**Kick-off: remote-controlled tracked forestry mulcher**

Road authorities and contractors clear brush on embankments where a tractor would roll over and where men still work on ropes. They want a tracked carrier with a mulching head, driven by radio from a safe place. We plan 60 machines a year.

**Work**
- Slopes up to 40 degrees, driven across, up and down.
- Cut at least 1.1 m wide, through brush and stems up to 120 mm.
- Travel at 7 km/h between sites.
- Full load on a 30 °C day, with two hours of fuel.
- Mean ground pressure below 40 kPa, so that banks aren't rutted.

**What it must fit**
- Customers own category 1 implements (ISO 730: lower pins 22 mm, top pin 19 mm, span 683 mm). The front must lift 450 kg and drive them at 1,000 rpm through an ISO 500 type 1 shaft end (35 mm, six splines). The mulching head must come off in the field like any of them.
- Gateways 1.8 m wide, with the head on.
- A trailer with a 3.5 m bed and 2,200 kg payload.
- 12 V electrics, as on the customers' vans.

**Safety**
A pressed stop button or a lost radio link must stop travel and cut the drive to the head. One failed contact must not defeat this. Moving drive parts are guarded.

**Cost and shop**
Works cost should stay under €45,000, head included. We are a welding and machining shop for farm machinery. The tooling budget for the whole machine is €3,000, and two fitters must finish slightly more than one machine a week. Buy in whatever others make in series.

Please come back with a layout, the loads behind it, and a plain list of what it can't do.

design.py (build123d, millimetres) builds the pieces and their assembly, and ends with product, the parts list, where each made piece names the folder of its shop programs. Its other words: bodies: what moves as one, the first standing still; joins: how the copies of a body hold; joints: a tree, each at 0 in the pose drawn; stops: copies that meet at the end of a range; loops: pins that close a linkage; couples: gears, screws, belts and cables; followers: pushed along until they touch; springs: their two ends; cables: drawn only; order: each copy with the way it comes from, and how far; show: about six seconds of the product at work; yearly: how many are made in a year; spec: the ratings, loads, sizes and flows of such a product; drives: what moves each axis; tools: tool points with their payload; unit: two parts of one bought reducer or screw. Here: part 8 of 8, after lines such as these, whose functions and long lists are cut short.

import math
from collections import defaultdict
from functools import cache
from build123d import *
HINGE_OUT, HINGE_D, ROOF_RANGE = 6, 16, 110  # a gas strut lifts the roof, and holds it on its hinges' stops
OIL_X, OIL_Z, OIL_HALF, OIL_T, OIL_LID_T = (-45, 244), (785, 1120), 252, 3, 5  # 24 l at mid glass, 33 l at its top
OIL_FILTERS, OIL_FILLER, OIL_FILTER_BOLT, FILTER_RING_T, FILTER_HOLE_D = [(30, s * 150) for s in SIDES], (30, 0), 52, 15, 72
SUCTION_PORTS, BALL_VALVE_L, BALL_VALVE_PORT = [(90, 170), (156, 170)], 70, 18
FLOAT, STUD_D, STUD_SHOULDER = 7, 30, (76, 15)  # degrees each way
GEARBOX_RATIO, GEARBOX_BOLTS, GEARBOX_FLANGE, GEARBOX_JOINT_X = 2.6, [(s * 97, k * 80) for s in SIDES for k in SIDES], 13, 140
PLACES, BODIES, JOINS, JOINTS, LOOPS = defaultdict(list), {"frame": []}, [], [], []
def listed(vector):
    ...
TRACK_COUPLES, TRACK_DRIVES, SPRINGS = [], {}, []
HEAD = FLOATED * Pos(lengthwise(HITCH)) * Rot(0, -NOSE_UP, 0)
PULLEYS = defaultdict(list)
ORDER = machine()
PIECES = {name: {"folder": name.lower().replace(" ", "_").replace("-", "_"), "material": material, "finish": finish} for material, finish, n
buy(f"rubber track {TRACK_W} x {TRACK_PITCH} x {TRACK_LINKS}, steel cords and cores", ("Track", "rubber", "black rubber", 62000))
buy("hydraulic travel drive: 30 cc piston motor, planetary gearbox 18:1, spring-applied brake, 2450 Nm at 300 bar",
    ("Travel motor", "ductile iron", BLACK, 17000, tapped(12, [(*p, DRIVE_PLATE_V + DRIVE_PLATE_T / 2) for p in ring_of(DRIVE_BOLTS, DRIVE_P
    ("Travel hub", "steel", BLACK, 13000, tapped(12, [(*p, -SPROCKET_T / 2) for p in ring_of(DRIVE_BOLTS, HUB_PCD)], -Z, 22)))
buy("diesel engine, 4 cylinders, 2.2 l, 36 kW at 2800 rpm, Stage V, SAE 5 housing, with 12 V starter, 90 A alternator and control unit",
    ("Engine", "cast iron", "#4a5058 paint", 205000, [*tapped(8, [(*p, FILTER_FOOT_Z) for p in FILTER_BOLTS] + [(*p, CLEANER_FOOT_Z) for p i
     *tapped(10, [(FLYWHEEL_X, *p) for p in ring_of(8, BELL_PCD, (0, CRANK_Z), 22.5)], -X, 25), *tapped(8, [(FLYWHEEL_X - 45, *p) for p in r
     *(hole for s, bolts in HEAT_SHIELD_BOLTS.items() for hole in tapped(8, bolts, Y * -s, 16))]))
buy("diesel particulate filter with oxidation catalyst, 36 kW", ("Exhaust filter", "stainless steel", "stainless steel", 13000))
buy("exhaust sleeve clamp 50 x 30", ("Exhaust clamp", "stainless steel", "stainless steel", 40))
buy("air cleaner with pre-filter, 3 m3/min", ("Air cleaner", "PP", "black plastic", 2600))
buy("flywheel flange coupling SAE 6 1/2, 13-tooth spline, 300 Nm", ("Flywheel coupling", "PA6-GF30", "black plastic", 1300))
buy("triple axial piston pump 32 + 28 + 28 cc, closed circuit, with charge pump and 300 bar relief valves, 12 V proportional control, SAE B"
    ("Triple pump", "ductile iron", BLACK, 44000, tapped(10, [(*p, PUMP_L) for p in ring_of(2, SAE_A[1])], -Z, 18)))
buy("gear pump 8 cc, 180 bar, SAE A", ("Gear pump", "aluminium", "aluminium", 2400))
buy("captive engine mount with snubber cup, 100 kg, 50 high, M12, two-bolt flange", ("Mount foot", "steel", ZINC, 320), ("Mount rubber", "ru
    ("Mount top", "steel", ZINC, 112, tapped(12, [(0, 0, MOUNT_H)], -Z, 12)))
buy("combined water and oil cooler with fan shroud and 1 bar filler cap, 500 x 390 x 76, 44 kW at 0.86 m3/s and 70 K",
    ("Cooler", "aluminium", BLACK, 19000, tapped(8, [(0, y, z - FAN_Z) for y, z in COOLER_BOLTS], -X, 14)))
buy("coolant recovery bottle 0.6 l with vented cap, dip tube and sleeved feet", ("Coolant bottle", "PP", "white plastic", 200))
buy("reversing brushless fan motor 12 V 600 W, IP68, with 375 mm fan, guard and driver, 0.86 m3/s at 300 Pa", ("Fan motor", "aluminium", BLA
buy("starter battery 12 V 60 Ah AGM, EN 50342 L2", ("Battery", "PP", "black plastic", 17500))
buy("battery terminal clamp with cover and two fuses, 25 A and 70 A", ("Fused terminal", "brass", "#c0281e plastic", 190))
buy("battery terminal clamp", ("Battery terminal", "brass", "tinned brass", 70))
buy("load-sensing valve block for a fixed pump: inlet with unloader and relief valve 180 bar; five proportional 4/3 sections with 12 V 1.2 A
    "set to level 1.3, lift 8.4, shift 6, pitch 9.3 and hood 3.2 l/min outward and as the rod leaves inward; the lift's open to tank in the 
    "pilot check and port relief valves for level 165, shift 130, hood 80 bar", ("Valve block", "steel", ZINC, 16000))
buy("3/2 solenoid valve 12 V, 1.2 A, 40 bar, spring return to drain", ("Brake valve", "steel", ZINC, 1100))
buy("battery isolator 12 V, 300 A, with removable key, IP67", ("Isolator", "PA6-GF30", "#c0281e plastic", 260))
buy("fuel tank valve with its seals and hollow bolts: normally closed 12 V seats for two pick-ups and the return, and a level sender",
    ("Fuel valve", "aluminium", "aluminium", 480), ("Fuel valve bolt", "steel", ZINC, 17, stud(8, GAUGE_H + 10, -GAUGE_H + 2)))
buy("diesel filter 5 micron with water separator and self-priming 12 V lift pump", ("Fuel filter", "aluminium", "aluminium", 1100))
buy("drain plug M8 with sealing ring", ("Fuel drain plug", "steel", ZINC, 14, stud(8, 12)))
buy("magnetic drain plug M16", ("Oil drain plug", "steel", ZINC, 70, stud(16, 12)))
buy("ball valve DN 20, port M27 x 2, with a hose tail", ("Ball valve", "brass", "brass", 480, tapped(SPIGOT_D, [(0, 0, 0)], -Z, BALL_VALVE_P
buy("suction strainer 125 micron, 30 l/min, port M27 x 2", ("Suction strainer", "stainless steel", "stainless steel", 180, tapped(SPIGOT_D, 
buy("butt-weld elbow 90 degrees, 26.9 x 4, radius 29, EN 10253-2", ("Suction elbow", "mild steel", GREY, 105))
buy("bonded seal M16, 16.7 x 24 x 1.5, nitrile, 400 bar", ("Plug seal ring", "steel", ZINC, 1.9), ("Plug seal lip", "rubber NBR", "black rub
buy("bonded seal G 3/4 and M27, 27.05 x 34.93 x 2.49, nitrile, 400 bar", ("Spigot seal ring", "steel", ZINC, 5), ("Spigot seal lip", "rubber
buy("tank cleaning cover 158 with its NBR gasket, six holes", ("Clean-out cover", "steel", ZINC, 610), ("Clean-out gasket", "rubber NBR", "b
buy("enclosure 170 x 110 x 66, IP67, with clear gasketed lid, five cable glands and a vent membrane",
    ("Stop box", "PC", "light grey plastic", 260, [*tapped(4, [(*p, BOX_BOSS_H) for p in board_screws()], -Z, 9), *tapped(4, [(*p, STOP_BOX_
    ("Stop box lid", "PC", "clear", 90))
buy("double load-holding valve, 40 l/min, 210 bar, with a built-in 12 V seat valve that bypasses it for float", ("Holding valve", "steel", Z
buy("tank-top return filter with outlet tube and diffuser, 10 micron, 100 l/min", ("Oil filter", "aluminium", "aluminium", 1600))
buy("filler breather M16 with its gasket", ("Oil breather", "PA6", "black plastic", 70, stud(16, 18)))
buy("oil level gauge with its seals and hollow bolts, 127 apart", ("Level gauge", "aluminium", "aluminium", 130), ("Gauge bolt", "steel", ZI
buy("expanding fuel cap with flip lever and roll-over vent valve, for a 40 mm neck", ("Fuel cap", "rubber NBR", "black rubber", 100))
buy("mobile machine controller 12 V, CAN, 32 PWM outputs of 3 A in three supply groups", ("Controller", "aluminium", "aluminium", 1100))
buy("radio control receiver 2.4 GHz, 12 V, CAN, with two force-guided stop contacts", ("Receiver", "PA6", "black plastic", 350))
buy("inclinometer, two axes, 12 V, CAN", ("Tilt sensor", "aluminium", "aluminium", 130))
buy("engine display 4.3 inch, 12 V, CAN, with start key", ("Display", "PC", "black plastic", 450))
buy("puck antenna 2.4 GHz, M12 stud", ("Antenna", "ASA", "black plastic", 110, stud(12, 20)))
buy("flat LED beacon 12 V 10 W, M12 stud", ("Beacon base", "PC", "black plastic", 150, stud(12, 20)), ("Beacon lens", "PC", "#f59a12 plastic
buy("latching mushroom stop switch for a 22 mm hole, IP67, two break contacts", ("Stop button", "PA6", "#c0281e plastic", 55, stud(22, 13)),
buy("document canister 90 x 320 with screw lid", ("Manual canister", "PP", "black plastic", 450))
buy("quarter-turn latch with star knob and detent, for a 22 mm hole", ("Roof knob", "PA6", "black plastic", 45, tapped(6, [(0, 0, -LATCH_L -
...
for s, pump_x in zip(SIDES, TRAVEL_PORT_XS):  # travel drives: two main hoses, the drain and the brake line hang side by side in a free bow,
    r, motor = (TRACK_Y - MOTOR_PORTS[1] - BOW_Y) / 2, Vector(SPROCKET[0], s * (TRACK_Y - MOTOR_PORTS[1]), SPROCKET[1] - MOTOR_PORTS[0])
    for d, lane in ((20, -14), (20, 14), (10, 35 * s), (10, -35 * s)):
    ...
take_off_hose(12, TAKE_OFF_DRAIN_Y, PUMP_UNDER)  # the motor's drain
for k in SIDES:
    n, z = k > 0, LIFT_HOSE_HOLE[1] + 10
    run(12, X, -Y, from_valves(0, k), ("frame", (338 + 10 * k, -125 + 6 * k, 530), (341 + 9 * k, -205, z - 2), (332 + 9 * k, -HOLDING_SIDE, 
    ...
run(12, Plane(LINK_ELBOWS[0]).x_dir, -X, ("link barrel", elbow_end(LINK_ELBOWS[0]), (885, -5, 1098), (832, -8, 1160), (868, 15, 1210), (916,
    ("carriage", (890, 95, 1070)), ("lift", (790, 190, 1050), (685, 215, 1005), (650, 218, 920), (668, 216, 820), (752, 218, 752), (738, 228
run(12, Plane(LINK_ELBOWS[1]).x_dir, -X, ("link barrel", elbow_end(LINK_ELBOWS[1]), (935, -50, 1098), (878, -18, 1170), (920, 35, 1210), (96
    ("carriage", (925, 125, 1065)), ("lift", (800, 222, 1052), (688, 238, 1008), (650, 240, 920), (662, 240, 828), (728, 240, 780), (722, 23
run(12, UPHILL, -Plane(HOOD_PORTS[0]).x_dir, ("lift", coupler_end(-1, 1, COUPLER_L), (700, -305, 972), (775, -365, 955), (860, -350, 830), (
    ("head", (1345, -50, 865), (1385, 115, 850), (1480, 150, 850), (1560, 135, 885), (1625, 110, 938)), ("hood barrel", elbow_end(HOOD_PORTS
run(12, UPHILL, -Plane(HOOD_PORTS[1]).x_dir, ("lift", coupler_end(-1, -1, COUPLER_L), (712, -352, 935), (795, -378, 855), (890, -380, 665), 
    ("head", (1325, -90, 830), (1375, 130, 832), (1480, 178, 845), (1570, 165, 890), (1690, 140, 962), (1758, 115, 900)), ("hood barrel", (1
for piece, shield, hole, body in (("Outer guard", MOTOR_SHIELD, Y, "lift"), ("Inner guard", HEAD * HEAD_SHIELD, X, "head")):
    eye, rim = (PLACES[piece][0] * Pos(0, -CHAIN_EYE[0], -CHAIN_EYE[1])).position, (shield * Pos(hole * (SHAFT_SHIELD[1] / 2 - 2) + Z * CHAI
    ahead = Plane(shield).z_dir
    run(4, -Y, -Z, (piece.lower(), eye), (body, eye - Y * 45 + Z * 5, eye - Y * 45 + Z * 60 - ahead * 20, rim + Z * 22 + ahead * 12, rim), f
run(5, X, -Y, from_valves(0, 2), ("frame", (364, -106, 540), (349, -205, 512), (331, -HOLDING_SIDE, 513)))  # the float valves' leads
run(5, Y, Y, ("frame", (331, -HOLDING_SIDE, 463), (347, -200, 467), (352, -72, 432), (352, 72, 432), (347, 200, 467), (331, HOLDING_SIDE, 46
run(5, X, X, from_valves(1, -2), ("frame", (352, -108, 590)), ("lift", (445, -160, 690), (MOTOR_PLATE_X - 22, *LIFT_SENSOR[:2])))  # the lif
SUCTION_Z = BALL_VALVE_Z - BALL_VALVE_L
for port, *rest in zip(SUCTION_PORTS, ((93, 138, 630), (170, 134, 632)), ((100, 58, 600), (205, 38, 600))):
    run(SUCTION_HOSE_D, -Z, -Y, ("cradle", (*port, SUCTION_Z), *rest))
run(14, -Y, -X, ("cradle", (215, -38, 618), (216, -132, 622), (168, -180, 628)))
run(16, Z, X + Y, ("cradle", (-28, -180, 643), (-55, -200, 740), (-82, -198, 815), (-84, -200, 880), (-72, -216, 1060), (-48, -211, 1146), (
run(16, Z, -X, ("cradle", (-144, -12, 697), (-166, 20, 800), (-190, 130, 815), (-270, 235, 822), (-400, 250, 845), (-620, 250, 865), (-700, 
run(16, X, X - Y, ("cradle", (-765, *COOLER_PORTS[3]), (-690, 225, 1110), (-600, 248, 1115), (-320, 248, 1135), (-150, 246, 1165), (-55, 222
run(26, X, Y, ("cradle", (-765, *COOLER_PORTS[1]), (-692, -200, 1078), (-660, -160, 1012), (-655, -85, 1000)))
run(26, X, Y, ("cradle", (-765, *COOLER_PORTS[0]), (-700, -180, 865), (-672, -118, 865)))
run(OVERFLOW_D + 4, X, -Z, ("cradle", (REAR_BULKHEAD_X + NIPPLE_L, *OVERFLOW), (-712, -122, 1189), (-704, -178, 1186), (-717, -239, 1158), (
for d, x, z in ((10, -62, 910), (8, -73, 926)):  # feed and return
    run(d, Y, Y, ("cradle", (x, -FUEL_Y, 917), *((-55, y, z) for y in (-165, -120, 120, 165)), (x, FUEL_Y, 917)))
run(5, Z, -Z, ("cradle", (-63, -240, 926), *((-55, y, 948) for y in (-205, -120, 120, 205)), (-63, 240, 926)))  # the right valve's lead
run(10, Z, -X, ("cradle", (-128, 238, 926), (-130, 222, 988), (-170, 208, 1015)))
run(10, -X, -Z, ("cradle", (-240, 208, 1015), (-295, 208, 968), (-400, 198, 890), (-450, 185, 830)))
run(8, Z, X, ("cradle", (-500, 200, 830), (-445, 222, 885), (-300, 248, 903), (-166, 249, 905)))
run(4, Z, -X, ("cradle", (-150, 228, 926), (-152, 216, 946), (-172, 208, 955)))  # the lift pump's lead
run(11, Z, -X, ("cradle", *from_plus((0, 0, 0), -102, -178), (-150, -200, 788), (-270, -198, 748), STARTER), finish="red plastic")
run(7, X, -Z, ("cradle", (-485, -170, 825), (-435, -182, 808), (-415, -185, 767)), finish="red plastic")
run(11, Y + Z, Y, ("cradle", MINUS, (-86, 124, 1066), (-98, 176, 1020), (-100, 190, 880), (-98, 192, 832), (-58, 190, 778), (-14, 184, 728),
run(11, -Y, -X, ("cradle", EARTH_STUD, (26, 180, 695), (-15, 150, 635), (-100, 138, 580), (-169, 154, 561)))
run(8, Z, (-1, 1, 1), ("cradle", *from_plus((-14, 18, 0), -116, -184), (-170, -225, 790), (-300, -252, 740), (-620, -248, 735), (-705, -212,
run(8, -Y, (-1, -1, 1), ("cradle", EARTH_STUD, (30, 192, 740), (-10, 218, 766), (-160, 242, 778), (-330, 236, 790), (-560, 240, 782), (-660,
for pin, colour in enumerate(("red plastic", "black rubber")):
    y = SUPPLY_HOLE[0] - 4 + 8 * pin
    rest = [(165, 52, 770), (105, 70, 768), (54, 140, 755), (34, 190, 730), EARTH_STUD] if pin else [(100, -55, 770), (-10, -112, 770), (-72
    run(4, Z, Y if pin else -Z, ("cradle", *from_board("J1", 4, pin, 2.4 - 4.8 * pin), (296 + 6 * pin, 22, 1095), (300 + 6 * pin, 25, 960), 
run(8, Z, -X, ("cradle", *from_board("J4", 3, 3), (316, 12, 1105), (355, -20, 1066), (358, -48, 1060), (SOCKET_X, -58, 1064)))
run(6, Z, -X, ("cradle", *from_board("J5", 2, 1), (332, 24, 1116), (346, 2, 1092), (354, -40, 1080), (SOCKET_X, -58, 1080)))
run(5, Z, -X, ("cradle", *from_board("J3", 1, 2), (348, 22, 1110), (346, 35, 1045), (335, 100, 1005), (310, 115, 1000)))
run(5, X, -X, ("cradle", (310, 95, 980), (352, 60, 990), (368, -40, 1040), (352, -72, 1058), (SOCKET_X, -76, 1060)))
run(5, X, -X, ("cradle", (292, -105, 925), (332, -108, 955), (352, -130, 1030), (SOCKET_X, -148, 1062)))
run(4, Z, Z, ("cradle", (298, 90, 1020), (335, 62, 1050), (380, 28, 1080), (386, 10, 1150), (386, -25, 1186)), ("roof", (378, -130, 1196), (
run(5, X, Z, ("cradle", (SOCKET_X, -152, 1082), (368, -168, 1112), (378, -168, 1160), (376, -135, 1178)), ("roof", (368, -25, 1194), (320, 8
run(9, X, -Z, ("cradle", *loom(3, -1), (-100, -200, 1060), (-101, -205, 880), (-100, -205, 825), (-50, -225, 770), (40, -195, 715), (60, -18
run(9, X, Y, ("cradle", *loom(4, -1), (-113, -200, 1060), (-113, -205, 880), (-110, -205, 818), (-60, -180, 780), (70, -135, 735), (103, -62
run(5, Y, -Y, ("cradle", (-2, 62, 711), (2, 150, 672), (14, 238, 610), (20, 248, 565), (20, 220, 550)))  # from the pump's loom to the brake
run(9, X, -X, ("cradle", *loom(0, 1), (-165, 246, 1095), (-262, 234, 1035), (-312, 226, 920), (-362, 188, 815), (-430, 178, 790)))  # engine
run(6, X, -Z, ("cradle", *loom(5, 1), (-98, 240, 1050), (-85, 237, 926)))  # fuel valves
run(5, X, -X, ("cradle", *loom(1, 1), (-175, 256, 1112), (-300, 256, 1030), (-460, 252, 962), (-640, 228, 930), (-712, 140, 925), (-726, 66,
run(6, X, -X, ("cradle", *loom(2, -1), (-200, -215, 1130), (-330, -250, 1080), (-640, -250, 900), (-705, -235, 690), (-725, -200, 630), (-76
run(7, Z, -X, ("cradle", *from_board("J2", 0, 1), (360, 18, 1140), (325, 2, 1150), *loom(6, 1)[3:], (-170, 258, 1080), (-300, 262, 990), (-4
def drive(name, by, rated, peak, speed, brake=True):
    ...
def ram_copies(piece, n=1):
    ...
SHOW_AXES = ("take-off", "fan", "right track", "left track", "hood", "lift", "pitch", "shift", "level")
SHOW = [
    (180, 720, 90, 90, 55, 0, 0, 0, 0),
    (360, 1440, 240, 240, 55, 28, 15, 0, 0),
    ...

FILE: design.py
product = {
    "name": "Radio-controlled tracked carrier with forestry mulcher",
    "yearly": 60,
    "pieces": PIECES,
    "bodies": BODIES,
    "joins": JOINS,
    "joints": JOINTS,
    "loops": LOOPS,
    "springs": SPRINGS,
    "stops": [
        *({"joint": "float", "at": at, "between": ["Rocker-1", "Guide stud-1"]} for at in (0, 2 * FLOAT)),
        {"joint": "roof", "at": 0, "between": ["Roof-1", "Tail panel-1"]},
        {"joint": "roof", "at": ROOF_RANGE, "between": ["Roof leaf-1", "Roof bracket-1"]},
    ],
    # Off the ground, the head's weight keeps the rocker on its stop, with 60 Nm; only the ground under the skids swings it over
    "followers": [{"joint": "float", "between": ["Rocker-1", "Guide stud-1"], "toward": -1}],
    "couples": [
        *TRACK_COUPLES,
        {"follows": "cross shafts", "drive": "gearbox input", "ratio": GEARBOX_RATIO, "between": ["Gearbox output-1", "Gearbox input-1"], "unit": True},
        {"follows": "rotor", "drive": "cross shafts", "between": [PULLEYS["rotor"][0], PULLEYS["cross shafts"][0]], "belt": "V-belt-1"},
    ],
    "drives": [
        *(drive(f"{side} track", by, 2000, 2450, 740) for side, by in TRACK_DRIVES.items()),
        drive("level", ram_copies("Level cylinder"), 1800, 2050, 5),
        drive("lift", ram_copies("Lift cylinder"), 11000, 12500, 10),
        drive("shift", ram_copies("Shift cylinder"), 9000, 9900, 80),
        drive("pitch", ram_copies("Top link"), 7500, 8500, 10),
        drive("hood", ram_copies("Hood cylinder"), 380, 430, 30),
        drive("take-off", ["Take-off motor-1", "Take-off shaft-1"], 280, 350, 6000, False),  # rated: what the engine's power allows
        drive("fan", ["Fan motor-1", "Fan-1"], 1.7, 2, 16800, False),
    ],
    "tools": [{"on": "Rocker-1", "at": listed(HEAD.position), "payload_kg": 450}],
    "cables": CABLES,
    "order": ORDER,
    "show": [{"move": {**dict(zip(SHOW_AXES, pose)), "outer guard": -pose[0], "inner guard": -pose[0]}, "seconds": 1.4} for pose in SHOW],
    "spec": {
        "grams": 1700000,
        "volts": 12,
        "flows": [{"of": "hydraulic oil", "bar": 0.3, "in": [*OIL_FILLER, OIL_Z[1] - 25], "out": [*port, SUCTION_Z + 5], "bore": 18} for port in SUCTION_PORTS],
    },
}
